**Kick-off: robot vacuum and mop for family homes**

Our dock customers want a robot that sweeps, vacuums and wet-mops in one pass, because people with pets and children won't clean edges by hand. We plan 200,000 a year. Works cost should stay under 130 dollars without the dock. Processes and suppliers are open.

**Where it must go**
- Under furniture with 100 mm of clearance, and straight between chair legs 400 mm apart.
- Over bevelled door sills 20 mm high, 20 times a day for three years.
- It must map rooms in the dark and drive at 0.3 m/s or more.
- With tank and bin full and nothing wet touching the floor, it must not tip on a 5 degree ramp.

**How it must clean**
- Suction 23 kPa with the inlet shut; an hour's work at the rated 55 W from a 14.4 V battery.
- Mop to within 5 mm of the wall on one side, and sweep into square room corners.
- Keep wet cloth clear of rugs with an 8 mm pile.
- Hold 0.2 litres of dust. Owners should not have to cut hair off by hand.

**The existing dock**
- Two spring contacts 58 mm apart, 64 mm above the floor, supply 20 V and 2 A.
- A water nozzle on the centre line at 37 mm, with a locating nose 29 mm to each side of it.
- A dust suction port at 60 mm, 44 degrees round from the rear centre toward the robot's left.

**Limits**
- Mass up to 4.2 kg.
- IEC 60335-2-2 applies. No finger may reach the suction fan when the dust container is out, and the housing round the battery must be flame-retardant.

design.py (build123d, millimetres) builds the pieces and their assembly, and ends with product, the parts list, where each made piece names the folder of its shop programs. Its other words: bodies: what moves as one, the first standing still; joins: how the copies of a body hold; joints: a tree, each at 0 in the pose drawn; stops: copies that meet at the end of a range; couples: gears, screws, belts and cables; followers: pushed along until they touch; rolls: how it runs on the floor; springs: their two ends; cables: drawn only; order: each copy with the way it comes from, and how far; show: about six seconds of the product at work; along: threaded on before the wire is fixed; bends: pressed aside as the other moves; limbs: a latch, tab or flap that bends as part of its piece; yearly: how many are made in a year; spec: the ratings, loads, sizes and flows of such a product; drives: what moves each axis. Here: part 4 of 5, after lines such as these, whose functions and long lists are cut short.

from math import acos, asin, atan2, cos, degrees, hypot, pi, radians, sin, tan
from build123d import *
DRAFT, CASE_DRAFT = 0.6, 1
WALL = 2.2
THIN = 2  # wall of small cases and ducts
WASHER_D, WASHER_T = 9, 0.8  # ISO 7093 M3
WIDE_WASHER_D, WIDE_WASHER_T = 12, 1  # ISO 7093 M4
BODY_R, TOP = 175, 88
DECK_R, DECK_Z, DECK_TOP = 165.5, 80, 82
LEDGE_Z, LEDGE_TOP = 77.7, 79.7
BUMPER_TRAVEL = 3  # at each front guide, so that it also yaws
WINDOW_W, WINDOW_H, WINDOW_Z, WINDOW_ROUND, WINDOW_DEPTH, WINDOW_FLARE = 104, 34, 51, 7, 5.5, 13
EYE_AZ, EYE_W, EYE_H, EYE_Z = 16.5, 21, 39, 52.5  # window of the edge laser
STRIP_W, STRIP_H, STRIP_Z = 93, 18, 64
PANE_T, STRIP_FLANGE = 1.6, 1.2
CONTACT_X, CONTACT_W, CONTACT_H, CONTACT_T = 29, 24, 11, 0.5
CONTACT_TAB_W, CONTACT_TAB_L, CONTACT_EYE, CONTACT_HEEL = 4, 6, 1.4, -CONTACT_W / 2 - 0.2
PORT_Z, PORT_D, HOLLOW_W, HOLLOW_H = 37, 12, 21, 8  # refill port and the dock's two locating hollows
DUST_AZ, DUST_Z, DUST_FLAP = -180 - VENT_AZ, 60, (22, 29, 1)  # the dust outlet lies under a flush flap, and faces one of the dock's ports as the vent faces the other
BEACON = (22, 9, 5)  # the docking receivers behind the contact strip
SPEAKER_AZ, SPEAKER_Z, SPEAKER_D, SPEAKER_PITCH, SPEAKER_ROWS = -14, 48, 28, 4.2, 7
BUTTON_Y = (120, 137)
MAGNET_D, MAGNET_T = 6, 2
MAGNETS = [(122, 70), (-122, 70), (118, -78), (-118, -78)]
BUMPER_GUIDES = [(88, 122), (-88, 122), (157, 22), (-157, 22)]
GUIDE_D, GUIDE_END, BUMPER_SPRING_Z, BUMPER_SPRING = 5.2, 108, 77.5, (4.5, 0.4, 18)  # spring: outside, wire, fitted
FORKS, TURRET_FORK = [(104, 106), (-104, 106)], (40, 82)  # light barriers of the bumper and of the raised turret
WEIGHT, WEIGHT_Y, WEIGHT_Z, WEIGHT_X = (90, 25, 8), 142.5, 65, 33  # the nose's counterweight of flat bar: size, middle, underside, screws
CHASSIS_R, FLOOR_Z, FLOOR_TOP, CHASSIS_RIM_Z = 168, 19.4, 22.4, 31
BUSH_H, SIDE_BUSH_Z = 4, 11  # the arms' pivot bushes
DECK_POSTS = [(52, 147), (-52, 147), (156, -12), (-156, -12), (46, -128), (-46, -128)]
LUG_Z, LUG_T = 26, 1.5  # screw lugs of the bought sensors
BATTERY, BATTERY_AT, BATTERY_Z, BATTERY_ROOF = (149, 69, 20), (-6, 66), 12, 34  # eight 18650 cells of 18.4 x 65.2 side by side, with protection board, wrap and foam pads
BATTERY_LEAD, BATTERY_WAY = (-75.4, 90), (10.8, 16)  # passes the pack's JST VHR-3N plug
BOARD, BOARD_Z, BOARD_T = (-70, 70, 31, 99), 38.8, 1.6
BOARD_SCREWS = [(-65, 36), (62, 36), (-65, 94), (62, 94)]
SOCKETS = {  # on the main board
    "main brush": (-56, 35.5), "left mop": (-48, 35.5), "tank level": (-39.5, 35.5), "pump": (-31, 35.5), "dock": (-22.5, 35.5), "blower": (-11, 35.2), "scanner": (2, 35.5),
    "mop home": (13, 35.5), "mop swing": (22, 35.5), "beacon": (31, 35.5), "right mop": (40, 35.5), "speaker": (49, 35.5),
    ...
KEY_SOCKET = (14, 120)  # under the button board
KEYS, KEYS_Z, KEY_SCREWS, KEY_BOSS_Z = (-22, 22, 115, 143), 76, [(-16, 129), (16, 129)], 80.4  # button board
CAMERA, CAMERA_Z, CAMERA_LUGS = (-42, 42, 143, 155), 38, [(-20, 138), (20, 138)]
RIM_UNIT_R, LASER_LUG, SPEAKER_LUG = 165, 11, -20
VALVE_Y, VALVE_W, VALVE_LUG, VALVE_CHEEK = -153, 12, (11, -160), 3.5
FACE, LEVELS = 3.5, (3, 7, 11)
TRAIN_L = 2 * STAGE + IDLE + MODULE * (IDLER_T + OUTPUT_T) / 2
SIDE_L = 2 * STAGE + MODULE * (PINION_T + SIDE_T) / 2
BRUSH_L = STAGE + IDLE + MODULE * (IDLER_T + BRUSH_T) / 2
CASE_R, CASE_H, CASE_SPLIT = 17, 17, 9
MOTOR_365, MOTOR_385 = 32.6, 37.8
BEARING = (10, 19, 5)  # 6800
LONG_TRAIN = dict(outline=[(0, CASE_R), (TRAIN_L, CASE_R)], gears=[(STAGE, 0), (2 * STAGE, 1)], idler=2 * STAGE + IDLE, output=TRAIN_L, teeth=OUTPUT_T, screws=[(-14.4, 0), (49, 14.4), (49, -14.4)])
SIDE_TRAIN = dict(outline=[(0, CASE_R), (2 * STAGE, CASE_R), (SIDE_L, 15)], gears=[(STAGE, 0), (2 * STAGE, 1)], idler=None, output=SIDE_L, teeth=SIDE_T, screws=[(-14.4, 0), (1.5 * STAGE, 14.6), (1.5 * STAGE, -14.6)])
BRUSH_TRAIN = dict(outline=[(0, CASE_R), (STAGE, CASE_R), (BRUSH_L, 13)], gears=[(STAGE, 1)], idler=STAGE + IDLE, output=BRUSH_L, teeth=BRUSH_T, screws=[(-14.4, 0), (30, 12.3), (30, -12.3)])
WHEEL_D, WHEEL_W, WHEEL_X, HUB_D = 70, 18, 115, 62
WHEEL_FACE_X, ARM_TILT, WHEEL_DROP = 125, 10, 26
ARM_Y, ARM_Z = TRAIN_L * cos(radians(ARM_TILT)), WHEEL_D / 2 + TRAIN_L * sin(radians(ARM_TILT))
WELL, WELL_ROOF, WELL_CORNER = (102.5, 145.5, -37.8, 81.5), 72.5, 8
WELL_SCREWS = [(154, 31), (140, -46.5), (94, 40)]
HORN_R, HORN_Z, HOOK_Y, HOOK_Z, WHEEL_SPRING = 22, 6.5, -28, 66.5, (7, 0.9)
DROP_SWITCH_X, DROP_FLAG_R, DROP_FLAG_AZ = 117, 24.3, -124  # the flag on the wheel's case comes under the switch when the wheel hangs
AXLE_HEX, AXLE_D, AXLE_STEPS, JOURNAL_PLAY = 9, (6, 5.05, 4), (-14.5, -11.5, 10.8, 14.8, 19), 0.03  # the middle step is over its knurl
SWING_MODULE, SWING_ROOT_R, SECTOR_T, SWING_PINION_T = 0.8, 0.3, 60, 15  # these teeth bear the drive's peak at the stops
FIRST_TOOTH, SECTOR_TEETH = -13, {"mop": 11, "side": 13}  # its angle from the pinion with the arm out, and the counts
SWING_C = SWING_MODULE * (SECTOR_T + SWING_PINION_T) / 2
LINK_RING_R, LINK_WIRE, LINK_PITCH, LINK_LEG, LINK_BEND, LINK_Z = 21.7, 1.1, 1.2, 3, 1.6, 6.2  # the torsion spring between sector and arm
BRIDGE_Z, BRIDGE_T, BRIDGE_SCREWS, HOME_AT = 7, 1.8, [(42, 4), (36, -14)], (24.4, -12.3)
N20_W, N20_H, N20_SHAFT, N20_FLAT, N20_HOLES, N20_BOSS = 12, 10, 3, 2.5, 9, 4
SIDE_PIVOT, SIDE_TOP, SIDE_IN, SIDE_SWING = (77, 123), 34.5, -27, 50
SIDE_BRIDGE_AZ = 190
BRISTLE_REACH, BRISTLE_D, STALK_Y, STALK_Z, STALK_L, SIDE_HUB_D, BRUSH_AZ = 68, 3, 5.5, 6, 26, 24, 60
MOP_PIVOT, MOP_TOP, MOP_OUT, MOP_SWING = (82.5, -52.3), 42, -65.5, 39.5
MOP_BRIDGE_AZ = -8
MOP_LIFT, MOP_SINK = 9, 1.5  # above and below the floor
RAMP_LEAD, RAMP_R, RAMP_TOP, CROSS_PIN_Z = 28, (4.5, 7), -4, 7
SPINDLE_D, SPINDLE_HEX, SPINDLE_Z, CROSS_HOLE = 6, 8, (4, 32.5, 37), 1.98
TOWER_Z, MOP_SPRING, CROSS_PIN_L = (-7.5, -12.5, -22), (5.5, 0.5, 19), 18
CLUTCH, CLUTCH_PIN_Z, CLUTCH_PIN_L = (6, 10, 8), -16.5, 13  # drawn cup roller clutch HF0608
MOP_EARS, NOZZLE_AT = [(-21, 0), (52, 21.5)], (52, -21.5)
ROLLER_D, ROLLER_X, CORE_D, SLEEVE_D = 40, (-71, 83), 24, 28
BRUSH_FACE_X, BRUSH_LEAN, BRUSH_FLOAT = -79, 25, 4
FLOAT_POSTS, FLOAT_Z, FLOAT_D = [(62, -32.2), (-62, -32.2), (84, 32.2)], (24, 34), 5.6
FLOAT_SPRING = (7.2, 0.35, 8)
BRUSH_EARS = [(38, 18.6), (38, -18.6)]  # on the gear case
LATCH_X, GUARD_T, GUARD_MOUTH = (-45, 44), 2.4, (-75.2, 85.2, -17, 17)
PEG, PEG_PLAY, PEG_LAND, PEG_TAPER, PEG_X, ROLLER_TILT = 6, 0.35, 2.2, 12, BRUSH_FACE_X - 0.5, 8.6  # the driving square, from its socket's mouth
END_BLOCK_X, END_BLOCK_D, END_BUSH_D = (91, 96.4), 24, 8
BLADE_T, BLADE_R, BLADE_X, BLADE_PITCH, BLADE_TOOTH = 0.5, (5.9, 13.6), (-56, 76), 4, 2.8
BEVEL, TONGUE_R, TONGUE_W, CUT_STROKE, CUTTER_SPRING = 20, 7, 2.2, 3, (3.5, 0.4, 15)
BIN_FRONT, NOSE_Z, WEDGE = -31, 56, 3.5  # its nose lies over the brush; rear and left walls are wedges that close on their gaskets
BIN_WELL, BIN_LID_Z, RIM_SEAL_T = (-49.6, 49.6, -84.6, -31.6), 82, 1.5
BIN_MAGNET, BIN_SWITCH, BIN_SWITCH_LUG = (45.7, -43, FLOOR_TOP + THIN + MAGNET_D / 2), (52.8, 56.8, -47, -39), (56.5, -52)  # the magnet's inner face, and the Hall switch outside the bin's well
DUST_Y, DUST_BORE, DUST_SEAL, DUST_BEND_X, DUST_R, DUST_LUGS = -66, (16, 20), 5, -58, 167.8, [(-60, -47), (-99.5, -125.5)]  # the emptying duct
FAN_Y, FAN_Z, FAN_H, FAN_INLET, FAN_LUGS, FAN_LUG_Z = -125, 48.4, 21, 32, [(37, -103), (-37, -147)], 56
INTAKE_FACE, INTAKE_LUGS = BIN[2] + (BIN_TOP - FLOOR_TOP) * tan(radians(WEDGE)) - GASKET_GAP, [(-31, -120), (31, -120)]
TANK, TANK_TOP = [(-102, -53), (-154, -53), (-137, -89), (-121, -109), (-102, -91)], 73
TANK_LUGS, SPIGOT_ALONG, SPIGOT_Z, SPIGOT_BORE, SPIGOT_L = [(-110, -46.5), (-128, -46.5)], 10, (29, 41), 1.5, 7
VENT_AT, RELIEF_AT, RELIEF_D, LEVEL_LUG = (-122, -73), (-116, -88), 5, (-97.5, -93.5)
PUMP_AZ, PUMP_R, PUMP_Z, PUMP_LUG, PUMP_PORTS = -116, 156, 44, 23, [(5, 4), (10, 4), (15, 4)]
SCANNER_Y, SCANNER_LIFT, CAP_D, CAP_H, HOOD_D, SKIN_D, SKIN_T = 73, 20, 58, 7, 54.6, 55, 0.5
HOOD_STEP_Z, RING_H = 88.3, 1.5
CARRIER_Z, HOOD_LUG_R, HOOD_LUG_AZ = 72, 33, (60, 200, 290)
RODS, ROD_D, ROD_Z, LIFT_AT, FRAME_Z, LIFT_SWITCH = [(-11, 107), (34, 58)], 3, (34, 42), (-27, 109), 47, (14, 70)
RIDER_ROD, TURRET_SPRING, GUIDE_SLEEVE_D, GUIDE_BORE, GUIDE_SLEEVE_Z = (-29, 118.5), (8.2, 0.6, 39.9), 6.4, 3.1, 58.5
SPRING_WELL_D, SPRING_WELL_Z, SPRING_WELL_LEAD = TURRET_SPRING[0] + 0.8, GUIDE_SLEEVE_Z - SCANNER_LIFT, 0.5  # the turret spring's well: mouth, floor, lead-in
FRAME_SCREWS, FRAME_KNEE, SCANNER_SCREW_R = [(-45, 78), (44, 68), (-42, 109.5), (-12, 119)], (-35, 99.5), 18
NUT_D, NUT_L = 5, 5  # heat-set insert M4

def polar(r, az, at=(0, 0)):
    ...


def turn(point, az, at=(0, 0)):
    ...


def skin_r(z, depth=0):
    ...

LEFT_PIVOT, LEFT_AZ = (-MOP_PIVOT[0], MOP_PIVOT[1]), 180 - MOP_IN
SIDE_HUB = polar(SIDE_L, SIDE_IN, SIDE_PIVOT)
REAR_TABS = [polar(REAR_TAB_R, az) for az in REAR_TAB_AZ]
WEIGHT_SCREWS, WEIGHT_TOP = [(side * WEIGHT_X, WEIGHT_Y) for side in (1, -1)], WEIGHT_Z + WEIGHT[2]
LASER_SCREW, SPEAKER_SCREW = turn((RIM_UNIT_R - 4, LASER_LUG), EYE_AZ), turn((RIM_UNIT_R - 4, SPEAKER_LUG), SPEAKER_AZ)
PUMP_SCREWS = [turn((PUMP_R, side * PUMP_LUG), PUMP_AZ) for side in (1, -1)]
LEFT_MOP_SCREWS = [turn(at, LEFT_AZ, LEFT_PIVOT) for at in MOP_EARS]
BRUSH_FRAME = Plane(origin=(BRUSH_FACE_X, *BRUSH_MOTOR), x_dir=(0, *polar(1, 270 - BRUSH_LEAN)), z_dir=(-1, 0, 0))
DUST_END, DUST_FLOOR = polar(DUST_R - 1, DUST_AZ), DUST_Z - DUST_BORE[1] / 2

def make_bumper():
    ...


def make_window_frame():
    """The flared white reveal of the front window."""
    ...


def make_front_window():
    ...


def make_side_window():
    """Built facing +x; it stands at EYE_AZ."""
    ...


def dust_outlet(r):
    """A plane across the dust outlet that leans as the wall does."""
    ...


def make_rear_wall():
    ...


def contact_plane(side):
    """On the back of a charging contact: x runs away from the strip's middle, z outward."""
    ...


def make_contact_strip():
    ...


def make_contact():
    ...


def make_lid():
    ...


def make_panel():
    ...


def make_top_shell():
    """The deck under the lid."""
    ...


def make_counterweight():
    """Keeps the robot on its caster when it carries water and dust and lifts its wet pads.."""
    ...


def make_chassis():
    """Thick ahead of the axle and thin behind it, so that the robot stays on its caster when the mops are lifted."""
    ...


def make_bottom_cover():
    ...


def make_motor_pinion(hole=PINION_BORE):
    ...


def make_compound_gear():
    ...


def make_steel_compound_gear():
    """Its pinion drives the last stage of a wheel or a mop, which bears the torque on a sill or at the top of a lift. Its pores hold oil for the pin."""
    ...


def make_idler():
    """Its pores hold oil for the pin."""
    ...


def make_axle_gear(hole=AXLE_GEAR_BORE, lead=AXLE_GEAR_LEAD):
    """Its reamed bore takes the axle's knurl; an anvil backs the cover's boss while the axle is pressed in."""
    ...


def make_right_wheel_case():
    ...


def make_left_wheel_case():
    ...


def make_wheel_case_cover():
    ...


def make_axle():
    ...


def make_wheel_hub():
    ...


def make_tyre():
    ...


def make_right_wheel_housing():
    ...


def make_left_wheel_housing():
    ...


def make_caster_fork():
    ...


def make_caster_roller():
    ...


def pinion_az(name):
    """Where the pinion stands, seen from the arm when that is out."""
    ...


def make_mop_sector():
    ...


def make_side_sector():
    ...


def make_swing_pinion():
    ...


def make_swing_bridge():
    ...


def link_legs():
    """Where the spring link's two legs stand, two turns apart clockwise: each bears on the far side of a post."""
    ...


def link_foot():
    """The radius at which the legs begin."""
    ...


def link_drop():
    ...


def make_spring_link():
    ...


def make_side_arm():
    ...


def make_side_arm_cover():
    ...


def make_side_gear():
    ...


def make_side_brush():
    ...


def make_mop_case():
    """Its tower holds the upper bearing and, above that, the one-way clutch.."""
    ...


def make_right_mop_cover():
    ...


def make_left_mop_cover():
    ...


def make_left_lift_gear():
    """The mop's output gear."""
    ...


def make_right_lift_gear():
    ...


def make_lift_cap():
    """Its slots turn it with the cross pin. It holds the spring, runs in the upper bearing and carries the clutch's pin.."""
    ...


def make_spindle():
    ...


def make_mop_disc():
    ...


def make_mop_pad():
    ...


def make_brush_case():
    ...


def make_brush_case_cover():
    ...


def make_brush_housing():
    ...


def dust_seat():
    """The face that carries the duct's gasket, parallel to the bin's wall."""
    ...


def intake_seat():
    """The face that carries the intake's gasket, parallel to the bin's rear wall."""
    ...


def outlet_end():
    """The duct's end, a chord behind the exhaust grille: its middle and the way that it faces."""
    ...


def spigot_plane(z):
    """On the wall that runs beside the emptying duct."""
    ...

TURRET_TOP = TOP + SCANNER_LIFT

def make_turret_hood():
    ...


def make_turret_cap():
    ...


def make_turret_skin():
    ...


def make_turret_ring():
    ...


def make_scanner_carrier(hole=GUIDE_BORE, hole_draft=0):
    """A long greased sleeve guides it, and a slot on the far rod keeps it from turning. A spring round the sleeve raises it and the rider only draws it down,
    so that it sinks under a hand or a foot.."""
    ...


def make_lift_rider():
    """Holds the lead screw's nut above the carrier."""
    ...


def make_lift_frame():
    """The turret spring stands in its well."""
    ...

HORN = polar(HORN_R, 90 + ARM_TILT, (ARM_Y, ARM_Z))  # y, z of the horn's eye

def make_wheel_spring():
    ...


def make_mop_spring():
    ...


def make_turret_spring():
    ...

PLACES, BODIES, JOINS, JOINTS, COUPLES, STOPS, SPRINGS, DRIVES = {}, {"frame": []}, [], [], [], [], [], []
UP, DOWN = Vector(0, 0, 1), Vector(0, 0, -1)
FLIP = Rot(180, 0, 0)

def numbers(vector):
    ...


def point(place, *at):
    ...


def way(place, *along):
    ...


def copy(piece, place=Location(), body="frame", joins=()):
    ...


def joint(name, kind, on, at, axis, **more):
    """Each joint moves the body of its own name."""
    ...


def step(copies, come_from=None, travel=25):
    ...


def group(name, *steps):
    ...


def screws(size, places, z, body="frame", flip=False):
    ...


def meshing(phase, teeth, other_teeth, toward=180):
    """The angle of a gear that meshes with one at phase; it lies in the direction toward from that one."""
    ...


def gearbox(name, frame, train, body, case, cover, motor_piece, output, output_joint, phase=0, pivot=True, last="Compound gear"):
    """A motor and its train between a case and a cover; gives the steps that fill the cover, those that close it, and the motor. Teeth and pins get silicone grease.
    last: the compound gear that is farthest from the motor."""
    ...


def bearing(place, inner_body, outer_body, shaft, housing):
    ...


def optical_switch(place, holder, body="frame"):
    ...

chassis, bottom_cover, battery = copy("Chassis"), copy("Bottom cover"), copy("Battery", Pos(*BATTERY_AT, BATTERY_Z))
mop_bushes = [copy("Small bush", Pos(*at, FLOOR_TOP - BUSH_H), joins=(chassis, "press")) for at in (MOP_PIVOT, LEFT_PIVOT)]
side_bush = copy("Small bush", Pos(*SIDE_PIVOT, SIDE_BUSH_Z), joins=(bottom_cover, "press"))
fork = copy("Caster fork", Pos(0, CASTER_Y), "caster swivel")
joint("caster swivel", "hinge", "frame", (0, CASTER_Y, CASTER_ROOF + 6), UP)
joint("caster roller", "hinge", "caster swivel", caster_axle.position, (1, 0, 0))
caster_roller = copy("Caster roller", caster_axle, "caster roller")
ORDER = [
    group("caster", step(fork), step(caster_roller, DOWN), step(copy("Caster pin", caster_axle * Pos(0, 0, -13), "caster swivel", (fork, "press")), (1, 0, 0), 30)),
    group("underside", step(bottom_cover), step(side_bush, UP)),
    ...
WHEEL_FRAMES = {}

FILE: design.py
for side, hand in ((1, "right"), (-1, "left")):
    arm, wheel = f"{hand} suspension", f"{hand} wheel"
    frame = WHEEL_FRAMES[hand] = Plane(origin=(side * WHEEL_FACE_X, ARM_Y, ARM_Z), x_dir=(0, *polar(1, 180 + ARM_TILT)), z_dir=(side, 0, 0)).location
    n, on_axle = way(frame, 0, 0, 1), frame * Pos(TRAIN_L, 0, 0)
    case, cover, housing = copy(f"{hand.title()} wheel case", frame, arm), copy("Wheel case cover", frame, arm), copy(f"{hand.title()} wheel housing")
    joint(arm, "hinge", "frame", frame.position, (1, 0, 0), range=[0, WHEEL_DROP], lifted=True)
    joint(wheel, "hinge", arm, on_axle.position, n)
    STOPS += [{"joint": arm, "at": 0, "between": [cover, housing]}, {"joint": arm, "at": WHEEL_DROP, "between": [case, chassis]}]
    axle = copy("Axle", on_axle, wheel)
    output = copy("Axle gear", on_axle * Pos(0, 0, LEVELS[2]), wheel, (axle, "press"))
    hub = copy("Wheel hub", on_axle * Pos(0, 0, WHEEL_X - WHEEL_FACE_X), wheel, (axle, "press"))
    tyre = copy("Tyre", on_axle * Pos(0, 0, WHEEL_X - WHEEL_FACE_X), wheel, (hub, "overmould"))
    motor_side, fill, close, unit = gearbox(wheel, frame, LONG_TRAIN, arm, case, cover, "Wheel motor", output, wheel, last="Steel compound gear")
    DRIVES.append({"joint": wheel, "by": unit, "rated": 0.22, "peak": 0.65, "speed": 600})  # the bridge limits it to 1.37 A; a 20 mm sill takes 0.56 N m
    eye, hook = (side * (WHEEL_FACE_X + HORN_Z), *HORN), (side * (WHEEL_FACE_X + HORN_Z), HOOK_Y, HOOK_Z)
    along = (Vector(eye) - Vector(hook)).normalized()
    spring = copy("Wheel spring", Plane(origin=Vector(hook) + along * 0.4, z_dir=along).location)
    SPRINGS.append({"copy": spring, "from": ["frame", numbers(hook)], "to": [arm, numbers(eye)]})
    ORDER += [
        group(f"{wheel} motor", *motor_side, step(copy("Long bush", on_axle * Pos(0, 0, AXLE_STEPS[2] - 10), arm, (case, "press")), n)),
        group(f"{wheel} on its axle", step(hub), step(tyre, n), step(axle, -n, 45)),
        group(f"{wheel} module", step(cover), step(copy("Small bush", on_axle * Pos(0, 0, AXLE_STEPS[4] - BUSH_H), arm, (cover, "press")), -n), step(output, -n), *fill, *close, step(f"@{wheel} on its axle", -n, 70)),
        step(f"@{wheel} module", UP, 90), step(housing, UP, 50), step(screws("2.9x9.5", [(side * x, y) for x, y in WELL_SCREWS], ARM_Z + WALL), UP, 50), step(spring, UP, 30),
        step(optical_switch(Pos(side * DROP_SWITCH_X, ARM_Y, WELL_ROOF + WALL), housing), UP, 15),
    ]

# ---- Main brush
FLOAT = "brush float"
frame, roller = BRUSH_FRAME.location, Plane(origin=(0, 0, ROLLER_D / 2), x_dir=(0, 0, 1), z_dir=(1, 0, 0)).location
LEFTWARD, RIGHTWARD = Vector(-1, 0, 0), Vector(1, 0, 0)
brush_housing, case, cover = copy("Brush housing", body=FLOAT), copy("Brush case", frame, FLOAT), copy("Brush case cover", frame, FLOAT)
joint(FLOAT, "slide", "frame", (*FLOAT_POSTS[0], FLOAT_Z[0]), UP, range=[0, BRUSH_FLOAT])
joint("main brush", "hinge", FLOAT, (BRUSH_FACE_X, 0, ROLLER_D / 2), LEFTWARD)
joint("hair cutter", "slide", "main brush", (0, 0, ROLLER_D / 2 + TONGUE_R), LEFTWARD, range=[0, CUT_STROKE])
output = copy("Brush gear", frame * Pos(BRUSH_L, 0, LEVELS[2]) * Rot(0, 0, -BRUSH_LEAN), "main brush")
motor_side, fill, close, unit = gearbox("main brush", frame, BRUSH_TRAIN, FLOAT, case, cover, "Brush motor", output, "main brush", -BRUSH_LEAN, pivot=False)
DRIVES.append({"joint": "main brush", "by": unit, "rated": 0.055, "peak": 0.15, "speed": 6600})  # limited to 2 A
core = copy("Roller core", roller, "main brush")
sleeve, drive_cap, idle_cap = (copy(piece, roller, "main brush", (core, kind)) for piece, kind in (("Roller sleeve", "overmould"), ("Drive cap", "glue"), ("Idle cap", "glue")))
fixed_blade = copy("Fixed blade", roller * Plane(origin=(0, BLADE_T / 2, 0), x_dir=(0, 0, 1), z_dir=(0, 1, 0)).location, "main brush", (core, "glue"))
moving_blade = copy("Moving blade", roller * Plane(origin=(0, BLADE_T / 2, 0), x_dir=(0, 0, -1), z_dir=(0, -1, 0)).location, "hair cutter")
shoe = copy("Cam shoe", roller * Pos(TONGUE_R, 0), "hair cutter", (moving_blade, "press"))
cutter_spring, end_block = copy("Cutter spring", roller * Pos(TONGUE_R, 0, ROLLER_X[0]), "main brush"), copy("End block", roller, FLOAT)
SPRINGS.append({"copy": cutter_spring, "from": ["main brush", point(roller, TONGUE_R, 0, ROLLER_X[0])], "to": ["hair cutter", point(roller, TONGUE_R, 0, BLADE_X[0])]})
guard = copy("Brush guard", body=FLOAT, joins=(brush_housing, "snap"))
bellows = copy("Bellows", body=FLOAT, joins=(brush_housing, "glue"))
float_washers = [copy("Washer", Pos(*at, FLOAT_Z[1] + BRUSH_FLOAT)) for at in FLOAT_POSTS]
float_springs = []
for at in FLOAT_POSTS:
    seat = [*at, FLOAT_Z[1] + BRUSH_FLOAT - FLOAT_SPRING[2]]
    float_springs.append(copy("Float spring", Pos(*seat)))
    SPRINGS.append({"copy": float_springs[-1], "from": [FLOAT, seat], "to": ["frame", [*at, FLOAT_Z[1] + BRUSH_FLOAT]]})
roller_way = {"turn": {"at": [PEG_X - PEG_LAND / 2, 0, ROLLER_D / 2], "axis": [0, 1, 0], "angle": ROLLER_TILT}, "path": [numbers(Vector(5.5, 0, 0).rotate(Axis.Y, ROLLER_TILT)), [0, 0, -45]]}
STOPS += [{"joint": FLOAT, "at": 0, "between": [brush_housing, chassis]}, {"joint": FLOAT, "at": BRUSH_FLOAT, "between": [brush_housing, float_washers[0]]}]
ORDER += [
    group("main brush motor", *motor_side, step(bearing(frame * Pos(BRUSH_L, 0, 1), "main brush", FLOAT, output, case), LEFTWARD)),
    group("brush gearbox", step(cover), step(output, RIGHTWARD), *fill, *close),
    group("idle end", step(end_block), step(copy("Small bush", roller * Pos(0, 0, END_BLOCK_X[0]), FLOAT, (end_block, "press")), RIGHTWARD)),
    group("roller", step(core), step(sleeve, LEFTWARD, 190), step(moving_blade, UP), step(fixed_blade, UP), step(copy("Wave strip", roller, "main brush"), LEFTWARD, 160),
          step(cutter_spring, LEFTWARD), step(drive_cap, LEFTWARD), step(shoe, RIGHTWARD), step(idle_cap, RIGHTWARD),
          step(copy("Roller pin", roller * Pos(0, 0, ROLLER_X[1] + 1), "main brush", (idle_cap, "press")), RIGHTWARD), step("@idle end", RIGHTWARD)),
    group("guard", step(guard), step(copy("Guard lip", Plane.XZ.offset(-GUARD_MOUTH[2] - 1).location, FLOAT, (guard, "glue")), DOWN, 10)),
    group("brush unit", step(brush_housing), step("@brush gearbox", LEFTWARD, 60), step([copy("Screw 2.2x13", frame * Pos(x, y, CASE_SPLIT), FLOAT) for x, y in BRUSH_EARS], LEFTWARD), step(bellows, UP, 15)),
    step("@brush unit", UP, 90), step(float_springs, UP, 50), step(float_washers, UP, 50), step(screws("2.9x6.5", FLOAT_POSTS, FLOAT_Z[1] + BRUSH_FLOAT + WASHER_T), UP, 50),
]
LAST = [{"put": ["@roller"], **roller_way}, step("@guard", DOWN)]


# ---- Swinging arms
def hanging(at, top, az):
    """The frame of a gearbox whose motor stands upright."""
    return Plane(origin=(*at, top), x_dir=polar(1, az), z_dir=(0, 0, -1)).location


def swing_drive(name, pivot, top, az, bridge_az, swing, after, case):
    """An N20 turns the sector, and the sector takes the arm along through the spring link. Gives the steps."""
    at_arm, at_bridge = Location((*pivot, top), az), Location((*pivot, top), bridge_az)
    joint(f"{name} swing", "hinge", "frame", (*pivot, top + BRIDGE_Z + 2), UP, range=swing)
    joint(f"{name} arm", "hinge", f"{name} swing", (*pivot, top + 5), UP, range=[swing[0] - swing[1], 0], **after)
    toothed, link, bridge = copy(f"{name.title()} sector", at_arm, f"{name} swing"), copy("Spring link", at_arm * Pos(0, 0, LINK_Z), f"{name} swing"), copy("Swing bridge", at_bridge)
    STOPS.extend({"joint": f"{name} arm", "at": a, "between": [case, toothed]} for a in JOINTS[-1]["range"])
    STOPS.extend({"joint": f"{name} swing", "at": a, "between": [toothed, bridge]} for a in swing)
    tips = [point(at_arm, *polar(link_foot() + LINK_LEG, a), z) for a, z in zip(link_legs(), (LINK_Z, LINK_Z - link_drop()))]
    SPRINGS.append({"copy": link, "from": [f"{name} swing", tips[0]], "to": [f"{name} arm", tips[1]]})
    seat, turning = at_bridge * Pos(SWING_C, 0, 0), f"{name} swing pinion"
    spun = Location(seat.position, meshing(az + pinion_az(name) + FIRST_TOOTH, SECTOR_T, SWING_PINION_T, bridge_az))
    on_bridge = Pos(0, 0, BRIDGE_Z + BRIDGE_T)
    unit = [copy("Swing motor", seat * on_bridge * Rot(0, 0, 90) * FLIP), copy("Swing motor shaft", spun * on_bridge * Rot(0, 180, 0), turning)]
    pinion = copy("Swing pinion", spun, turning, (unit[1], "press"))
    joint(turning, "hinge", "frame", point(seat, 0, 0, BRIDGE_Z + 4), UP)
    COUPLES.append({"follows": turning, "drive": f"{name} swing", "ratio": -SECTOR_T / SWING_PINION_T, "between": [pinion, toothed]})
    DRIVES.append({"joint": f"{name} swing", "by": unit, "rated": 0.21, "peak": 0.8, "speed": 45})
    motor_screws = [copy("Screw M1.6x3", seat * Pos(0, side * N20_HOLES / 2, BRIDGE_Z) * FLIP) for side in (1, -1)]
    return [
        group(f"{name} bridge", step(bridge), step(unit, UP), step(motor_screws, DOWN), step(pinion, DOWN), step(optical_switch(at_bridge * on_bridge * Pos(*HOME_AT), bridge), UP)),
        step(toothed, UP, 60), step(link, UP, 60), step(f"@{name} bridge", UP, 60), step(screws("2.9x9.5", [turn(at, bridge_az, pivot) for at in BRIDGE_SCREWS], top + BRIDGE_Z + BRIDGE_T), UP, 60),
    ]


for side, hand, arm, frame in ((-1, "left", "frame", hanging(LEFT_PIVOT, MOP_TOP, LEFT_AZ)), (1, "right", "mop arm", hanging(MOP_PIVOT, MOP_TOP, MOP_OUT))):
    spin, lift, held, axis = f"{hand} mop spin", f"{hand} mop lift", f"{hand} mop clutch", frame * Pos(TRAIN_L, 0, 0)
    case, cover = copy("Mop case", frame, arm), copy(f"{hand.title()} mop cover", frame, arm)
    holding = swing_drive("mop", MOP_PIVOT, MOP_TOP, MOP_OUT, MOP_BRIDGE_AZ, [-MOP_SWING, 0], {}, case) if side > 0 else [step(screws("2.2x9.5", LEFT_MOP_SCREWS, MOP_TOP - CASE_SPLIT), UP, 60)]
    joint(spin, "hinge", arm, point(axis, 0, 0, CASE_H), DOWN)
    joint(lift, "screw", spin, point(axis, 0, 0, CROSS_PIN_Z), UP, pitch=-side * RAMP_LEAD, range=sorted(-side * round(360 * z / RAMP_LEAD, 1) for z in (-MOP_SINK, MOP_LIFT)), lifted=True)  # it sinks only over a hollow, or when the robot is lifted
    output, spindle = copy(f"{hand.title()} lift gear", axis * Pos(0, 0, LEVELS[2]), spin), copy("Spindle", axis, lift)
    cap, pin = copy("Lift cap", axis, held), copy("Cross pin", axis * Pos(-CROSS_PIN_L / 2, 0, CROSS_PIN_Z) * Rot(0, 90, 0), lift, (spindle, "press"))
    STOPS += [{"joint": lift, "at": a, "between": [pin, output]} for a in JOINTS[-1]["range"]]
    joint(held, "hinge", spin, point(axis, 0, 0, TOWER_Z[0]), UP)
    COUPLES.append({"follows": held, "drive": lift, "ratio": 1, "between": [cap, pin]})
    spring = copy("Mop spring", axis * Pos(0, 0, SPINDLE_Z[0] - MOP_SPRING[2]), held)
    SPRINGS.append({"copy": spring, "from": [held, point(axis, 0, 0, SPINDLE_Z[0] - MOP_SPRING[2])], "to": [lift, point(axis, 0, 0, SPINDLE_Z[0])]})
    motor_side, fill, close, unit = gearbox(f"{hand} mop", frame, LONG_TRAIN, arm, case, cover, "Motor", output, spin, last="Steel compound gear")
    # Limited to 0.78 A. Run forward, the clutch runs free, and the right pad's drag holds its arm out. Run backward, the clutch holds cap and spindle,
    # the ramps screw the spindle up, and the current rises when the pin meets their end; the clutch then keeps the pad up.
    DRIVES.append({"joint": spin, "by": unit, "rated": 0.22, "peak": 0.36, "speed": 1080})
    seat = CASE_H - THIN
    on_floor = Location(point(axis, 0, 0, MOP_TOP), LEFT_AZ if side < 0 else MOP_OUT)
    plate = copy("Mop disc", on_floor, lift)
    ORDER += [
        group(f"{hand} mop motor", *motor_side, step(copy("One-way clutch", axis * Pos(0, 0, TOWER_Z[2] - CLUTCH[2]), arm, (case, "press")), DOWN, 45)),
        group(f"{hand} mop cap", step(cap), step(copy("Clutch pin", axis * Pos(0, 0, CLUTCH_PIN_Z - CLUTCH_PIN_L), held, (cap, "press")), UP)),
        group(f"{hand} mop drive", step(cover), step(copy("Felt ring", axis * Pos(0, 0, seat + BEARING[2] + 0.2), arm), UP), step(bearing(axis * Pos(0, 0, seat), spin, arm, output, cover), UP), step(output, UP),
              step(spindle, DOWN, 40), step(pin, way(axis, 1, 0, 0), 15), step(spring, UP), step(f"@{hand} mop cap", UP, 35), step(bearing(axis * Pos(0, 0, TOWER_Z[1]), held, arm, cap, case), UP), *fill, *close),
        step(f"@{hand} mop drive", UP, 90), *holding,
    ]
    LAST += [group(f"{hand} mop", step(plate), step(copy("Magnet", on_floor * Pos(0, 0, MOP_TOP - SPINDLE_Z[2] - MAGNET_T), lift, (plate, "glue", spindle, "magnet")), UP), step(copy("Mop pad", on_floor, lift, (plate, "glue")), DOWN)), step(f"@{hand} mop", DOWN, 15)]

frame = hanging(SIDE_PIVOT, SIDE_TOP, SIDE_IN)
case, cover, axis = copy("Side arm", frame, "side arm"), copy("Side arm cover", frame, "side arm"), frame * Pos(SIDE_L, 0, 0)
holding = swing_drive("side", SIDE_PIVOT, SIDE_TOP, SIDE_IN, SIDE_BRIDGE_AZ, [0, SIDE_SWING], {"after": {"side swing": SIDE_SWING}}, case)
joint("side brush", "hinge", "side arm", point(axis, 0, 0, CASE_H), DOWN)
output = copy("Side gear", axis * Pos(0, 0, LEVELS[2]) * Rot(0, 0, SIDE_IN - BRUSH_AZ), "side brush")
motor_side, fill, close, unit = gearbox("side brush", frame, SIDE_TRAIN, "side arm", case, cover, "Motor", output, "side brush", SIDE_IN - BRUSH_AZ)
DRIVES.append({"joint": "side brush", "by": unit, "rated": 0.1, "peak": 0.15, "speed": 1080})  # limited to 0.43 A
on_floor = Location(SIDE_HUB, BRUSH_AZ)
side_brush = copy("Side brush", on_floor, "side brush")
ORDER += [
    group("side brush motor", *motor_side),
    group("side arm", step(cover), step(copy("Short bush", axis * Pos(0, 0, CASE_H - THIN), "side arm", (cover, "press")), UP), step(output, UP), *fill, *close),
    step("@side arm", UP, 90), *holding,
]
LAST += [
    group("side brush", step(side_brush), step([copy("Bristle tuft", on_floor * Pos(0, y), "side brush", (side_brush, "glue")) for y in (STALK_Y, -STALK_Y)], way(on_floor, 1, 0, 0), 15)),
    step("@side brush", DOWN), step(screws("2.2x6.5", [SIDE_HUB], SIDE_TOP - CASE_H - 10.7, "side brush", flip=True), DOWN),
]

# ---- Air and water
intake, blower, tank = copy("Intake duct", joins=(chassis, "glue")), copy("Blower", Pos(0, FAN_Y, FAN_Z)), copy("Tank")  # the intake is bedded in sealant
impeller, outlet = copy("Impeller", Pos(0, FAN_Y, FAN_Z), "blower"), copy("Outlet duct", joins=(blower, "glue"))  # a taped slip joint
joint("blower", "hinge", "frame", (0, FAN_Y, FAN_Z + FAN_H), UP)
DRIVES.append({"joint": "blower", "by": [blower, impeller], "rated": 0.009, "peak": 0.014, "speed": 270000})
tank_lid = copy("Tank lid", joins=(tank, "weld"))
dust_floor = copy("Dust duct floor")
dust_duct = copy("Dust duct", joins=(dust_floor, "weld"))
dust_seats = [dust_seat(), dust_outlet(DUST_R - DUST_BORE[1] / 2 * tan(radians(DRAFT)))]
end, az = outlet_end()
foam_place = Plane(origin=(*end, FAN_Z + FAN_H / 2), x_dir=polar(1, az + 90), z_dir=polar(1, az)).location
ORDER += [
    group("intake", step(intake), step(copy("Gasket", intake_seat().location, joins=(intake, "glue")), (0, 1, 0), 15),
          step(copy("Fan seat", Pos(0, FAN_Y, FAN_Z - 2), joins=(intake, "glue")), UP)),
    group("blower", step([blower, impeller]), step(outlet, RIGHTWARD, 15), step(copy("Outlet foam", foam_place, joins=(outlet, "glue")), way(foam_place, 0, 0, 1), 10)),
    group("tank", step(tank), step(tank_lid, UP), step(copy("Vent membrane", Pos(*VENT_AT, TANK_TOP + 1.8), joins=(tank_lid, "weld")), UP),
          step(copy("Relief valve", Pos(*RELIEF_AT, FLOOR_TOP), joins=(tank, "press")), DOWN)),
    group("emptying", step(dust_floor), step(dust_duct, UP), *[step(copy("Dust gasket", seat.location, joins=(dust_duct, "glue")), seat.z_dir, 15) for seat in dust_seats]),
    step("@intake", UP, 70), step(screws("2.2x6.5", INTAKE_LUGS, LUG_Z + THIN), UP, 70),
    step(copy("Refill valve"), UP, 70), step(screws("2.2x6.5", [VALVE_LUG], LUG_Z + LUG_T), UP, 70),
    step("@blower", UP, 50), step(screws("2.9x9.5", FAN_LUGS, FAN_LUG_Z + 2.5), UP, 40),
    step("@tank", UP, 70), step(screws("2.9x9.5", TANK_LUGS, TANK_TOP), UP),
    step(copy("Level sensor"), UP, 70), step(screws("2.2x6.5", [LEVEL_LUG], LUG_Z + LUG_T), UP, 70),
    step("@emptying", UP, 50), step(screws("2.9x9.5", DUST_LUGS, DUST_FLOOR), UP, 50),
    step(copy("Pump", Location((*polar(PUMP_R, PUMP_AZ), PUMP_Z), PUMP_AZ + 90)), UP, 50), step(screws("2.9x9.5", PUMP_SCREWS, PUMP_Z + 2), UP, 50),
]

# ---- Main board, sensors and scanner
LIFT, TURRET, turret = "scanner lift", "turret give", Pos(0, SCANNER_Y)
main_board, lift_frame, carrier, hood = copy("Main board", Pos(0, 0, BOARD_Z)), copy("Lift frame"), copy("Scanner carrier", body=TURRET), copy("Turret hood", turret, TURRET)
top_shell, rider = copy("Top shell"), copy("Lift rider", body=LIFT)
joint(LIFT, "slide", "frame", (*RIDER_ROD, CARRIER_Z + THIN), UP, range=[-SCANNER_LIFT, 0])
joint(TURRET, "slide", LIFT, (*RODS[0], CARRIER_Z), UP, range=[-SCANNER_LIFT, 0])
joint("lift screw", "hinge", "frame", (*LIFT_AT, FRAME_Z - 2), UP)
joint("scanner spin", "hinge", TURRET, (0, SCANNER_Y, TOP), UP)
STOPS += [{"joint": LIFT, "at": 0, "between": [rider, top_shell]}, {"joint": TURRET, "at": 0, "between": [carrier, rider]}, *[{"joint": name, "at": -SCANNER_LIFT, "between": [carrier, lift_frame]} for name in (LIFT, TURRET)]]
seat = [*RODS[0], SPRING_WELL_Z]
turret_spring = copy("Turret spring", Pos(*seat))
SPRINGS.append({"copy": turret_spring, "from": ["frame", seat], "to": [TURRET, [*RODS[0], seat[2] + TURRET_SPRING[2]]]})
rods = [copy(piece, Pos(*at, z), joins=(lift_frame, "press")) for piece, at, z in (("Long guide rod", RODS[0], ROD_Z[0]), ("Guide rod", RODS[1], ROD_Z[1]), ("Guide rod", RIDER_ROD, ROD_Z[1]))]
lift_unit = [copy("Lift motor", Pos(*LIFT_AT, FRAME_Z)), copy("Lead screw", Pos(*LIFT_AT, FRAME_Z), "lift screw")]
scanner = [copy("Scanner base", turret * Pos(0, 0, CARRIER_Z + THIN), TURRET), copy("Scanner head", turret * Pos(0, 0, CARRIER_Z + THIN), "scanner spin")]
nut, cap = copy("Lift nut", Pos(*LIFT_AT, CARRIER_Z + THIN + NUT_L), LIFT, (rider, "press")), copy("Turret cap", turret, TURRET, (hood, "glue"))
LEAD = 0.7  # M4
COUPLES.append({"follows": "lift screw", "drive": LIFT, "ratio": round(-360 / LEAD, 3), "between": [lift_unit[1], nut]})
DRIVES += [{"joint": LIFT, "by": lift_unit, "rated": 6, "peak": 25, "speed": 11}, {"joint": "scanner spin", "by": scanner, "rated": 0.002, "peak": 0.006, "speed": 2160}]
ORDER += [
    step(main_board, UP, 50), step(screws("2.2x6.5", BOARD_SCREWS, BOARD_Z + BOARD_T), UP, 50),
    step([copy("Obstacle sensor"), copy("Edge laser", Rot(0, 0, EYE_AZ)), copy("Loudspeaker", Rot(0, 0, SPEAKER_AZ))], UP, 70),
    step(screws("2.2x6.5", CAMERA_LUGS, CAMERA_Z + LUG_T) + screws("2.2x6.5", [LASER_SCREW, SPEAKER_SCREW], LUG_Z + LUG_T), UP, 70),
    group("lift", step(lift_frame), step(rods, UP), step(lift_unit, DOWN, 45),
          step(screws("M1.6x3", [polar(side * N20_HOLES / 2, 0, LIFT_AT) for side in (1, -1)], FRAME_Z + BRIDGE_T), UP, 40), step(optical_switch(Pos(*LIFT_SWITCH, FRAME_Z) * FLIP, lift_frame), DOWN)),
    group("rider", step(rider), step(nut, UP)),
    group("turret", step(carrier), step(scanner, UP), step(screws("M2x5", [polar(SCANNER_SCREW_R, az, (0, SCANNER_Y)) for az in (90, 210, 330)], CARRIER_Z, TURRET, flip=True), DOWN),
          step(hood, UP, 40), step(screws("2.2x6.5", [polar(HOOD_LUG_R, az, (0, SCANNER_Y)) for az in HOOD_LUG_AZ], CARRIER_Z + 2 * THIN, TURRET), UP, 45),
          step(copy("Turret ring", turret * Pos(0, 0, HOOD_STEP_Z), TURRET, (hood, "glue")), UP), step(cap, UP), step(copy("Turret skin", turret * Pos(0, 0, TURRET_TOP - SKIN_T), TURRET, (cap, "glue")), UP)),
    step("@lift", UP, 70), step(screws("2.9x9.5", FRAME_SCREWS, FRAME_Z + BRIDGE_T), UP, 50), step(turret_spring, UP, 50), step("@turret", UP), step("@rider", UP),
    step(copy("Bin switch"), UP, 70), step(screws("2.2x6.5", [BIN_SWITCH_LUG], LUG_Z + LUG_T), UP, 70),
]

# ---- Top shell, bumper, rear wall, bin and lid
bumper, rear_wall, panel, lid, dust_bin = copy("Bumper", body="bumper"), copy("Rear wall"), copy("Panel"), copy("Lid", body="lid"), copy("Bin", body="bin")
window_frame, strip = copy("Window frame", body="bumper", joins=(bumper, "glue")), copy("Contact strip", joins=(rear_wall, "glue"))

BUMPER_YAW = round(degrees(atan2(BUMPER_TRAVEL / 2, BUMPER_GUIDES[0][0])), 2)  # from half way in; the same about either front post
joint("bumper", "turn-slide", "frame", (0, BUMPER_GUIDES[0][1], LEDGE_Z), (0, -1, 0), about=[0, 0, 1], range={"slide": [0, BUMPER_TRAVEL], "turn": [-BUMPER_YAW, BUMPER_YAW]}, after={"bumper.slide": BUMPER_TRAVEL / 2})
joint("lid", "slide", "frame", (0, 0, TOP), UP, range=[0, 90], loose=True)
joint("bin", "slide", "frame", (0, BIN_FRONT, FLOOR_TOP), UP, range=[0, 70], loose=True, after={"lid": 90})
STOPS += [{"joint": "bumper.slide", "at": a, "between": [bumper, top_shell]} for a in (0, BUMPER_TRAVEL)]
bumper_springs = []
for x, y in BUMPER_GUIDES[:2]:
    seat = (x, GUIDE_END - BUMPER_SPRING[2], BUMPER_SPRING_Z)
    bumper_springs.append(copy("Bumper spring", Pos(seat) * Rot(-90, 0, 0)))
    SPRINGS.append({"copy": bumper_springs[-1], "from": ["frame", list(seat)], "to": ["bumper", [x, GUIDE_END, BUMPER_SPRING_Z]]})
contacts = [copy("Charging contact", contact_plane(side).location, joins=(strip, "glue")) for side in (1, -1)]
guide_washers = [(at, "Washer", WASHER_T) for at in BUMPER_GUIDES[:2]] + [(at, "Wide washer", WIDE_WASHER_T) for at in BUMPER_GUIDES[2:]]
bin_lid, bin_flap = copy("Bin lid", body="bin", joins=(dust_bin, "snap")), copy("Bin flap", body="bin", joins=(dust_bin, "glue"))
button_board = copy("Button board", Pos(0, 0, KEYS_Z))
touch_springs = [copy("Touch spring", Pos(0, y, KEYS_Z + BOARD_T), joins=(button_board, "solder")) for y in BUTTON_Y]
ORDER += [
    group("bumper", step(bumper), step(window_frame, (0, -1, 0)), step(copy("Front window", body="bumper", joins=(window_frame, "glue")), (0, -1, 0)),
          step(copy("Side window", Rot(0, 0, EYE_AZ), "bumper", (bumper, "glue")), Vector(polar(-1, EYE_AZ)), 8), step(bumper_springs, (0, -1, 0))),
    group("rear wall", step(rear_wall), step(strip, (0, 1, 0)), step(contacts, (0, -1, 0), 15), step(copy("Beacon receiver", joins=(strip, "glue")), (0, 1, 0)),
          step(copy("Dust flap", dust_outlet(skin_r(DUST_Z, DUST_FLAP[2])).location, joins=(rear_wall, "glue")), Vector(polar(1, DUST_AZ)), 10)),  # bonded along its upper edge
    group("buttons", step(button_board), step(touch_springs, UP, 15)),
    group("top", step(top_shell), step([copy("Magnet", Pos(*at, DECK_TOP - MAGNET_T), joins=(top_shell, "glue")) for at in MAGNETS], UP), step(panel, UP), step("@buttons", DOWN),
          step(screws("2.2x9.5", KEY_SCREWS, KEYS_Z, flip=True), DOWN), step([copy("Light barrier", Pos(*at, DECK_Z), joins=(top_shell, "glue")) for at in [*FORKS, TURRET_FORK]], DOWN),
          step(copy("Counterweight"), DOWN), step(screws("2.9x16", WEIGHT_SCREWS, WEIGHT_Z, flip=True), DOWN),
          step("@bumper", DOWN, 30), step([copy(piece, Pos(*at, LEDGE_Z - 0.2 - thick)) for at, piece, thick in guide_washers], DOWN, 70),
          step([name for at, piece, thick in guide_washers for name in screws("2.9x6.5", [at], LEDGE_Z - 0.2 - thick, flip=True)], DOWN, 70),
          step("@rear wall", DOWN, 30), step(screws("2.9x9.5", REAR_TABS, DECK_TOP), UP)),
    step("@top", UP, 110), step(screws("2.9x9.5", DECK_POSTS, DECK_TOP), UP),
    *LAST,
    group("bin lid", step(bin_lid), step(copy("Rim seal", Pos(0, 0, BIN_LID_Z - RIM_SEAL_T), "bin", (bin_lid, "glue")), DOWN, 50)),
    group("bin", step(dust_bin), step(copy("Magnet", Pos(*BIN_MAGNET) * Rot(0, 90, 0), "bin", (dust_bin, "glue")), UP, 70),
          step(bin_flap, UP, 30), step(copy("Filter", body="bin"), UP, 70), step("@bin lid", UP, 50)),  # the flap is bonded along its front edge
    group("lid", step(lid), step([copy("Magnet", Pos(*at, DECK_TOP + 0.3), "lid", (lid, "glue")) for at in MAGNETS], DOWN)),
    step("@bin", UP, 90), step("@lid", UP, 35),
]


# ======== Wiring and hoses
CABLES = []


def cable(d, finish, start, way_in, points, end, way_out):
    """From start through points to end. A point is (x, y, z) in the frame, or (body, x, y, z)."""
    bodies, spots = zip(*[(p[0], Vector(p[1:])) if isinstance(p[0], str) else ("frame", Vector(p)) for p in (start, *points, end)])
    runs = [(b - a).normalized() for a, b in zip(spots, spots[1:])]
    ways = [Vector(way_in) if way_in else runs[0], *[a + b for a, b in zip(runs, runs[1:])], Vector(way_out) if way_out else runs[-1]]
    CABLES.append({"d": d, "finish": finish, "through": [[body, numbers(at), numbers(along.normalized())] for body, at, along in zip(bodies, spots, ways)]})


def socket_turned(name):
    """Whether its pins stand in a row along y."""
    return abs(SOCKETS[name][0]) > 60 or name == "bin switch"


def socket_at(name, shift=0):
    x, y = SOCKETS[name]
    return (x, y + shift, BOARD_Z + 6) if socket_turned(name) else (x + shift, y, BOARD_Z + 6)


def on(body, place, *at):
    return body, *point(place, *at)


def lead(name, points):
    """A cable from a socket of the main board to its unit. It has a core for each pin of the socket, drawn as one sheath"""
    d, end, way_out = LEADS[name]
    cable(d, "black rubber", socket_at(name), UP, points, end, way_out)


def wires(name, points):
    """Single wires side by side, from the pins of a socket to a terminal each."""
    d, pitch, colours, ends, way_out = WIRES[name]
    spots = [Vector(p[-3:]) for p in (socket_at(name), *points, ends[0])]
    across, beside = Vector(socket_at(name, 1)) - spots[0], []
    for before, after in zip(spots, spots[2:]):
        along = (after - before).normalized()
        across = (across - along * across.dot(along)).normalized()
        beside.append(across * (d + 0.1))
    for k, end in enumerate(sorted(ends, key=lambda end: across.dot(Vector(end[1:])))):
        side = k - (len(ends) - 1) / 2
        cable(d, f"{colours[k]} rubber", socket_at(name, side * pitch), UP, [(*p[:-3], *(Vector(p[-3:]) + b * side)) for p, b in zip(points, beside)], end, way_out)


def hose(name, points):
    """Silicone, 2 inside and 3 outside, stretched over a spigot at each end; the relief valve keeps the pressure from pushing it off."""
    start, way_in, end, way_out = HOSES[name]
    cable(3, "clear silicone", start, way_in, points, end, way_out)


def slack(centre, r, z0, z1, az, sweep):
    """A service loop that lies coiled, so that an arm can swing, or the top can stand 110 high while its leads are plugged."""
    count = round(abs(sweep) / 60)
    return [(*polar(r, az + sweep * k / count, centre), z0 + (z1 - z0) * k / count) for k in range(count + 1)]


def placed_end(name, *at):
    """A point of a copy, with its body."""
    piece, number = name.rsplit("-", 1)
    return on(next(body for body, copies in BODIES.items() if name in copies), PLACES[piece][int(number) - 1], *at)


def plug(d, name, at, inward):
    piece, number = name.rsplit("-", 1)
    return d, placed_end(name, *at), way(PLACES[piece][int(number) - 1], *inward)


def two_wires(d, ends, pitch=2, way_out=None):
    return d, pitch, ("red", "black"), ends, way_out


def thin_wires(name, at, inward, row, count=3):
    """Supply, ground and one or two signals."""
    ends = [placed_end(name, *(Vector(at) + Vector(row) * (k - (count - 1) / 2))) for k in range(count)]
    return 0.6, 1.25, ("red", "black", "yellow", "white"), ends, plug(0, name, at, inward)[2]


LEADS = {
    **{f"{hand} wheel": plug(2.8, f"Wheel motor-{k}", (-9, 0, -MOTOR_365 - 7), (0, 0, 1)) for k, hand in ((1, "right"), (2, "left"))},
    **{name: plug(1.6, f"Cliff sensor-{k}", (0, 0, LUG_Z + 3), (0, 0, -1)) for k, name in enumerate(("right front cliff", "left front cliff", "right cliff", "left cliff"), 1)},
    "carpet": plug(1.6, "Carpet sensor-1", (0, 0, 12), (0, 0, -1)),
    "obstacle": plug(2, "Obstacle sensor-1", (30, CAMERA[2], WINDOW_Z + 8), (0, 1, 0)),
    "edge laser": plug(1.8, "Edge laser-1", (RIM_UNIT_R - 4, 0, EYE_Z + 15), (0, 0, -1)),
    "tank level": plug(1.6, "Level sensor-1", (TANK[0][0] + 2.6, LEVEL_LUG[1] + 16, TANK_TOP - 3), (0, 0, -1)),
    "beacon": plug(1.6, "Beacon receiver-1", (0, -skin_r(STRIP_Z, WALL + STRIP_FLANGE + 3), STRIP_Z + BEACON[1] / 2), (0, 0, -1)),
    "blower": plug(3, "Blower-1", (0, 18, FAN_H + 5), (0, -1, 0)),
}
can_tabs = lambda name, length: [placed_end(name, x, 0, -length - 2.5) for x in (10, -10)]
n20_tabs = lambda name: [placed_end(name, x, 1, -25.6) for x in (4, -4)]
WIRES = {
    "battery": (1.8, 3.96, ("black", "yellow", "red"), [("frame", BATTERY_LEAD[0] + 0.6, BATTERY_LEAD[1] + y, BATTERY_ROOF - 3) for y in (2.4, 0, -2.4)], None),
    "dock": two_wires(1.4, [placed_end(name, CONTACT_HEEL - CONTACT_T * 1.5, 0, -CONTACT_TAB_L) for name in contacts], 2.5, (0, -1, 0)),
    "main brush": two_wires(1.3, can_tabs("Brush motor-1", MOTOR_385)),
    **{name: two_wires(1.2, can_tabs(f"Motor-{k}", MOTOR_365)) for k, name in enumerate(("left mop", "right mop", "side brush"), 1)},
    **{name: two_wires(1, n20_tabs(unit)) for name, unit in (("mop swing", "Swing motor-1"), ("side swing", "Swing motor-2"), ("lift", "Lift motor-1"))},
    "scanner": thin_wires("Scanner base-1", (0, -19, 0), (0, 0, 1), (1.25, 0, 0), 4),
    "buttons": thin_wires("Button board-1", (*KEY_SOCKET, -3), (0, 0, 1), (1.25, 0, 0), 4),
    "bin switch": thin_wires("Bin switch-1", (BIN_SWITCH[0] + 2, BIN_MAGNET[1], BIN_MAGNET[2] + 5), (0, 0, -1), (1.25, 0, 0)),
    "pump": two_wires(1, [placed_end("Pump-1", -18, y, 9) for y in (3, -3)]),
    "speaker": two_wires(1, [placed_end("Loudspeaker-1", RIM_UNIT_R - 4, y, SPEAKER_Z + 16) for y in (2, -2)]),
    **{name: thin_wires(f"Optical switch-{k}", (0, 0, 3.5), (0, 0, -1), (2, 0, 0)) for k, name in ((3, "mop home"), (4, "side home"))},
    **{name: thin_wires(f"Optical switch-{k}", (side * 3.5, 0, 2), (-side, 0, 0), (0, 2, 0)) for k, name, side in ((1, "right drop", -1), (2, "left drop", 1), (5, "lift switch", 1))},
    **{name: thin_wires(f"Light barrier-{k}", (0, -6, -3), (0, 1, 0), (2, 0, 0)) for k, name in ((1, "right barrier"), (2, "left barrier"), (3, "turret barrier"))},
}
tank_spigot, SPIGOT_WAY = lambda z: point(spigot_plane(z).location, 0, 0, SPIGOT_L), spigot_plane(0).z_dir
pump_port = lambda k: placed_end("Pump-1", *PUMP_PORTS[k], 22)
HOSES = {
    "refill": ((-10, VALVE_Y - 4, PORT_Z + 2), LEFTWARD, tank_spigot(SPIGOT_Z[1]), -SPIGOT_WAY),
    "suction": (tank_spigot(SPIGOT_Z[0]), SPIGOT_WAY, pump_port(0), DOWN),
    **{f"{hand} pad": (pump_port(k), UP, placed_end(f"{hand.title()} mop cover-1", NOZZLE_AT[0], side * NOZZLE_AT[1], CASE_SPLIT - 6), DOWN) for k, hand, side in ((1, "left", -1), (2, "right", 1))},
}
# Rails: battery 14.4 V, 7 A through the 8 A fuse and the main switch, a MOSFET that the power key, the dock or the controller holds on.
# Dock 20 V, 2 A through a 3 A fuse into a BQ24650 charger, which starts by itself and gives the pack 16.8 V, 2 A.
# 5 V, 2 A from the converter, and 3.3 V for the controller. Switched 5 V and 3.3 V for the navigation computer and all sensors. Standby 3.3 V for the buttons.
# Wheels, main brush, side brush, both mops, both swings, lift and pump: a DRV8870 bridge each on the battery rail, through the cable of that name.
# Each bridge's shunt sets its limit; the controller reads all but the pump's, and stops a motor that jams or reaches its stop.
# The controller holds the 12 V motors (main brush, swings, lift, pump) to 12 V by pulse width.
# Blower: battery rail, 3.1 A and 3.8 A from an empty pack, with speed command and pulses to its own driver.
# Scanner and obstacle sensor: 5 V and a serial port each of the navigation computer. Edge laser: 5 V and a serial port of the controller.
# Wheel encoders (in the wheels' cables), cliff, carpet, drop, home, lift and bin switches, light barriers, tank level, beacon receivers and buttons: 3.3 V and an input each.
# Loudspeaker: amplifier on 5 V. A touch button, a cliff, a dropped wheel, a lifted bin or a knocked turret makes the controller open all bridges and stop the blower; a long touch on the power key cuts the battery rail.
lead("right wheel", [(67, 52, 52), (70, 60, 55), ("right suspension", 78, 70, 49)])
lead("left wheel", [(-67, 52, 52), (-71, 59, 55), ("left suspension", -79, 70, 49)])
lead("right front cliff", [(41, 93, 52), (32, 118, 46), (31, 126, 43), (32, 133, 40), (33, 139, 37), (35, 149, 35)])
lead("left front cliff", [(-53, 91, 51), (-47, 113, 51), (-40, 139, 37), (-37, 149, 35)])
lead("right cliff", [(67, 69, 51), (71, 66, 57), (87, 55, 69), (104, 46, 77), (128, 38, 78), (148, 28, 76), (153, 22, 69), (157, 10, 45), (157, 7, 36)])
lead("left cliff", [(-69, 72, 52), (-90, 83, 64), (-133, 79, 78), (-153, 47, 71), (-157, 9, 38)])
lead("carpet", [(-45, 70, 51), (-54, 74, 53), (-56, 95, 53), (-51, 118, 42), (-48.5, 125, 32)])
lead("obstacle", [(37, 102, 57), (31, 134, 59)])
lead("edge laser", [(68, 80, 51), (80, 82, 60), (91, 84, 65), (104, 85, 71), (116, 84, 76), (127, 78, 78), (136, 70, 78), (152, 49, 75)])
lead("blower", [(-14, 30, 56), (-30, 12, 72), (-48, 8, 77), (-57, -2, 77), (-58, -30, 77), (-59, -60, 77.5), (-57, -86, 77), (-44, -96, 76), (-8, -96, 74)])
lead("tank level", [(-37, 34, 51), (-31, 26, 50), (-32, 8, 50), (-42, -3, 50), (-57, -20, 52), (-63, -36, 58), (-65, -56, 75), (-76, -74, 77), (-94, -78, 77)])
lead("beacon", [(34, 32, 52), (55, 8, 53), (57, -25, 58), (57, -60, 68), (54, -92, 76), *slack((30, -128), 11, 77, 78, 30, -420), (22, -148, 76.5), (6, -162, 74.5)])
wires("scanner", [(2, 38, 52), (TURRET, 0, 52, 67)])
wires("buttons", [(25, 98, 50), (23, 112, 50), *slack((8, 125), 14, 50, 64, 0, 720)])
wires("mop home", [(16, 33, 51), (56, 8, 57), (96, -44, 63), (103, -64, 61)])
wires("bin switch", [(19, 42.5, 52), (27, 36, 60), (38, 22, 61), (44, 6, 53), (52, -22, 51), (54.8, -38, 45)])
wires("side home", [(34, 91, 51), (37, 118, 57), (48, 128, 54)])
wires("right drop", [(66, 62, 53), (92, 62, 75), (106, 63, 77)])
wires("left drop", [(-67, 61, 54), (-92, 62, 75), (-106, 63, 77)])
wires("lift switch", [(32, 79, 50), (24, 72, 45)])
wires("right barrier", [(54, 85, 53), *slack((74, 60), 18, 62, 72, 180, 540), (98, 82, 74)])
wires("left barrier", [(-56, 91, 53), *slack((-74, 60), 18, 62, 72, 0, -540), (-98, 82, 74)])
wires("turret barrier", [(46, 78, 49), (53, 68, 52), *slack((70, 28), 17, 58, 70, 180, 360), (52, 50, 73), (45, 64, 76)])
wires("battery", [(-68, 85, 53), (-76, 90, 53), (-80, 93, 45)])
wires("dock", [(-23, 31, 51), (-28, 10, 52), (-38, -3, 52.5), (-55, -20, 55), (-58, -36, 63), (-62, -56, 76), (-62, -86, 75), *slack((-44, -112), 10, 73, 77, 150, 480), (-26, -138, 76), (-4, -153, 75)])
wires("main brush", [(-53, 37, 51), (-27, 36, 58), ("brush float", -22, 22, 57)])
wires("left mop", [(-42, 35, 57), (-32, 30, 68), (-38, 14, 77), (-58, 4, 78), (-67, -39, 77)])
wires("right mop", [(41, 31, 52), (57, 5, 65), (59, -20, 72), ("mop arm", 64, -47, 77)])
wires("side brush", [(55, 92, 52), *slack((66, 89), 8, 58, 69, 240, 465), ("side arm", 63, 117, 75)])  # longest with the arm in; swinging out slackens it
wires("mop swing", [(26, 33, 52), (68, 10, 70), (112, -19, 78), (125, -50, 76)])
wires("side swing", [(42, 98, 53), (38, 111, 66)])
wires("lift", [(-48, 99, 50), (-47, 113, 46), (-30, 119, 29), (-27, 117, 22)])
wires("pump", [(-30, 31, 50), (-30, 9, 48.8), (-42, -6, 49), (-53, -20, 49), (-54, -34, 45), (-54, -47, 42), (-55, -60, 41.5), (-60, -72, 44), (-68, -82, 45), (-80, -98, 45), (-82, -116, 48), (-90, -124, 53)])
wires("speaker", [(52, 32, 51), (76, -3, 60), (103, -40, 68), (152, -39, 73)])
hose("refill", [(-22, -152, 40), (-33, -139, 40), (-46, -138.5, 39), (-66, -137, 38), (-82, -125, 38), (-93, -117, 40), (-103, -112, 41)])
hose("suction", [(-102, -113, 29.5), (-94, -120, 34), (-88, -121, 45), (-84, -122, 60), (-78, -128, 74), (-69, -135, 76)])
hose("left pad", [(-63, -137, 76), (-72, -127, 74), (-83, -117, 57), (-87, -111, 47)])
hose("right pad", [(-50, -139, 76), (-32, -128, 76), (-1, -99, 77), (46, -95, 73), (94, -91, 64), ("mop arm", 118, -92, 50)])


def placed(piece, shape):
    return [place * shape for place in PLACES[piece]]


if __name__ == "__main__":
    assembly = Compound(children=[
        *placed("Chassis", make_chassis()),  # Chassis
        *placed("Bottom cover", make_bottom_cover()),  # Bottom cover
        *placed("Top shell", make_top_shell()),  # Top shell
        *placed("Counterweight", make_counterweight()),  # Counterweight
        *placed("Lid", make_lid()),  # Lid
        *placed("Bumper", make_bumper()),  # Bumper
        *placed("Rear wall", make_rear_wall()),  # Rear wall
        *placed("Window frame", make_window_frame()),  # Window frame
        *placed("Front window", make_front_window()),  # Front window
        *placed("Side window", make_side_window()),  # Side window
        *placed("Contact strip", make_contact_strip()),  # Contact strip
        *placed("Charging contact", make_contact()),  # Charging contact
        *placed("Panel", make_panel()),  # Panel
        *placed("Turret hood", make_turret_hood()),  # Turret hood
        *placed("Turret cap", make_turret_cap()),  # Turret cap
        *placed("Turret ring", make_turret_ring()),  # Turret ring
        *placed("Turret skin", make_turret_skin()),  # Turret skin
        *placed("Scanner carrier", make_scanner_carrier()),  # Scanner carrier
        *placed("Lift rider", make_lift_rider()),  # Lift rider
        *placed("Turret spring", make_turret_spring()),  # Turret spring
        *placed("Lift frame", make_lift_frame()),  # Lift frame
        *placed("Motor pinion", make_motor_pinion()),  # Motor pinion
        *placed("Compound gear", make_compound_gear()),  # Compound gear
        *placed("Steel compound gear", make_steel_compound_gear()),  # Steel compound gear
        *placed("Idler", make_idler()),  # Idler
        *placed("Axle gear", make_axle_gear()),  # Axle gear
        *placed("Right wheel case", make_right_wheel_case()),  # Right wheel case
        *placed("Left wheel case", make_left_wheel_case()),  # Left wheel case
        *placed("Wheel case cover", make_wheel_case_cover()),  # Wheel case cover
        *placed("Axle", make_axle()),  # Axle
        *placed("Wheel hub", make_wheel_hub()),  # Wheel hub
        *placed("Tyre", make_tyre()),  # Tyre
        *placed("Right wheel housing", make_right_wheel_housing()),  # Right wheel housing
        *placed("Left wheel housing", make_left_wheel_housing()),  # Left wheel housing
        *placed("Wheel spring", make_wheel_spring()),  # Wheel spring
        *placed("Caster fork", make_caster_fork()),  # Caster fork
        *placed("Caster roller", make_caster_roller()),  # Caster roller
        *placed("Mop sector", make_mop_sector()),  # Mop sector
        *placed("Side sector", make_side_sector()),  # Side sector
        *placed("Swing pinion", make_swing_pinion()),  # Swing pinion
        *placed("Swing bridge", make_swing_bridge()),  # Swing bridge
        *placed("Spring link", make_spring_link()),  # Spring link
        *placed("Side arm", make_side_arm()),  # Side arm
        *placed("Side arm cover", make_side_arm_cover()),  # Side arm cover
        *placed("Side gear", make_side_gear()),  # Side gear
        *placed("Side brush", make_side_brush()),  # Side brush
        *placed("Mop case", make_mop_case()),  # Mop case
        *placed("Right mop cover", make_right_mop_cover()),  # Right mop cover

        *placed("Left mop cover", make_left_mop_cover()),  # Left mop cover
        *placed("Right lift gear", make_right_lift_gear()),  # Right lift gear
        *placed("Left lift gear", make_left_lift_gear()),  # Left lift gear
        *placed("Lift cap", make_lift_cap()),  # Lift cap
        *placed("Spindle", make_spindle()),  # Spindle
        *placed("Mop spring", make_mop_spring()),  # Mop spring
        *placed("Mop disc", make_mop_disc()),  # Mop disc
        *placed("Mop pad", make_mop_pad()),  # Mop pad
        *placed("Brush housing", make_brush_housing()),  # Brush housing
        *placed("Brush case", make_brush_case()),  # Brush case
        *placed("Brush case cover", make_brush_case_cover()),  # Brush case cover
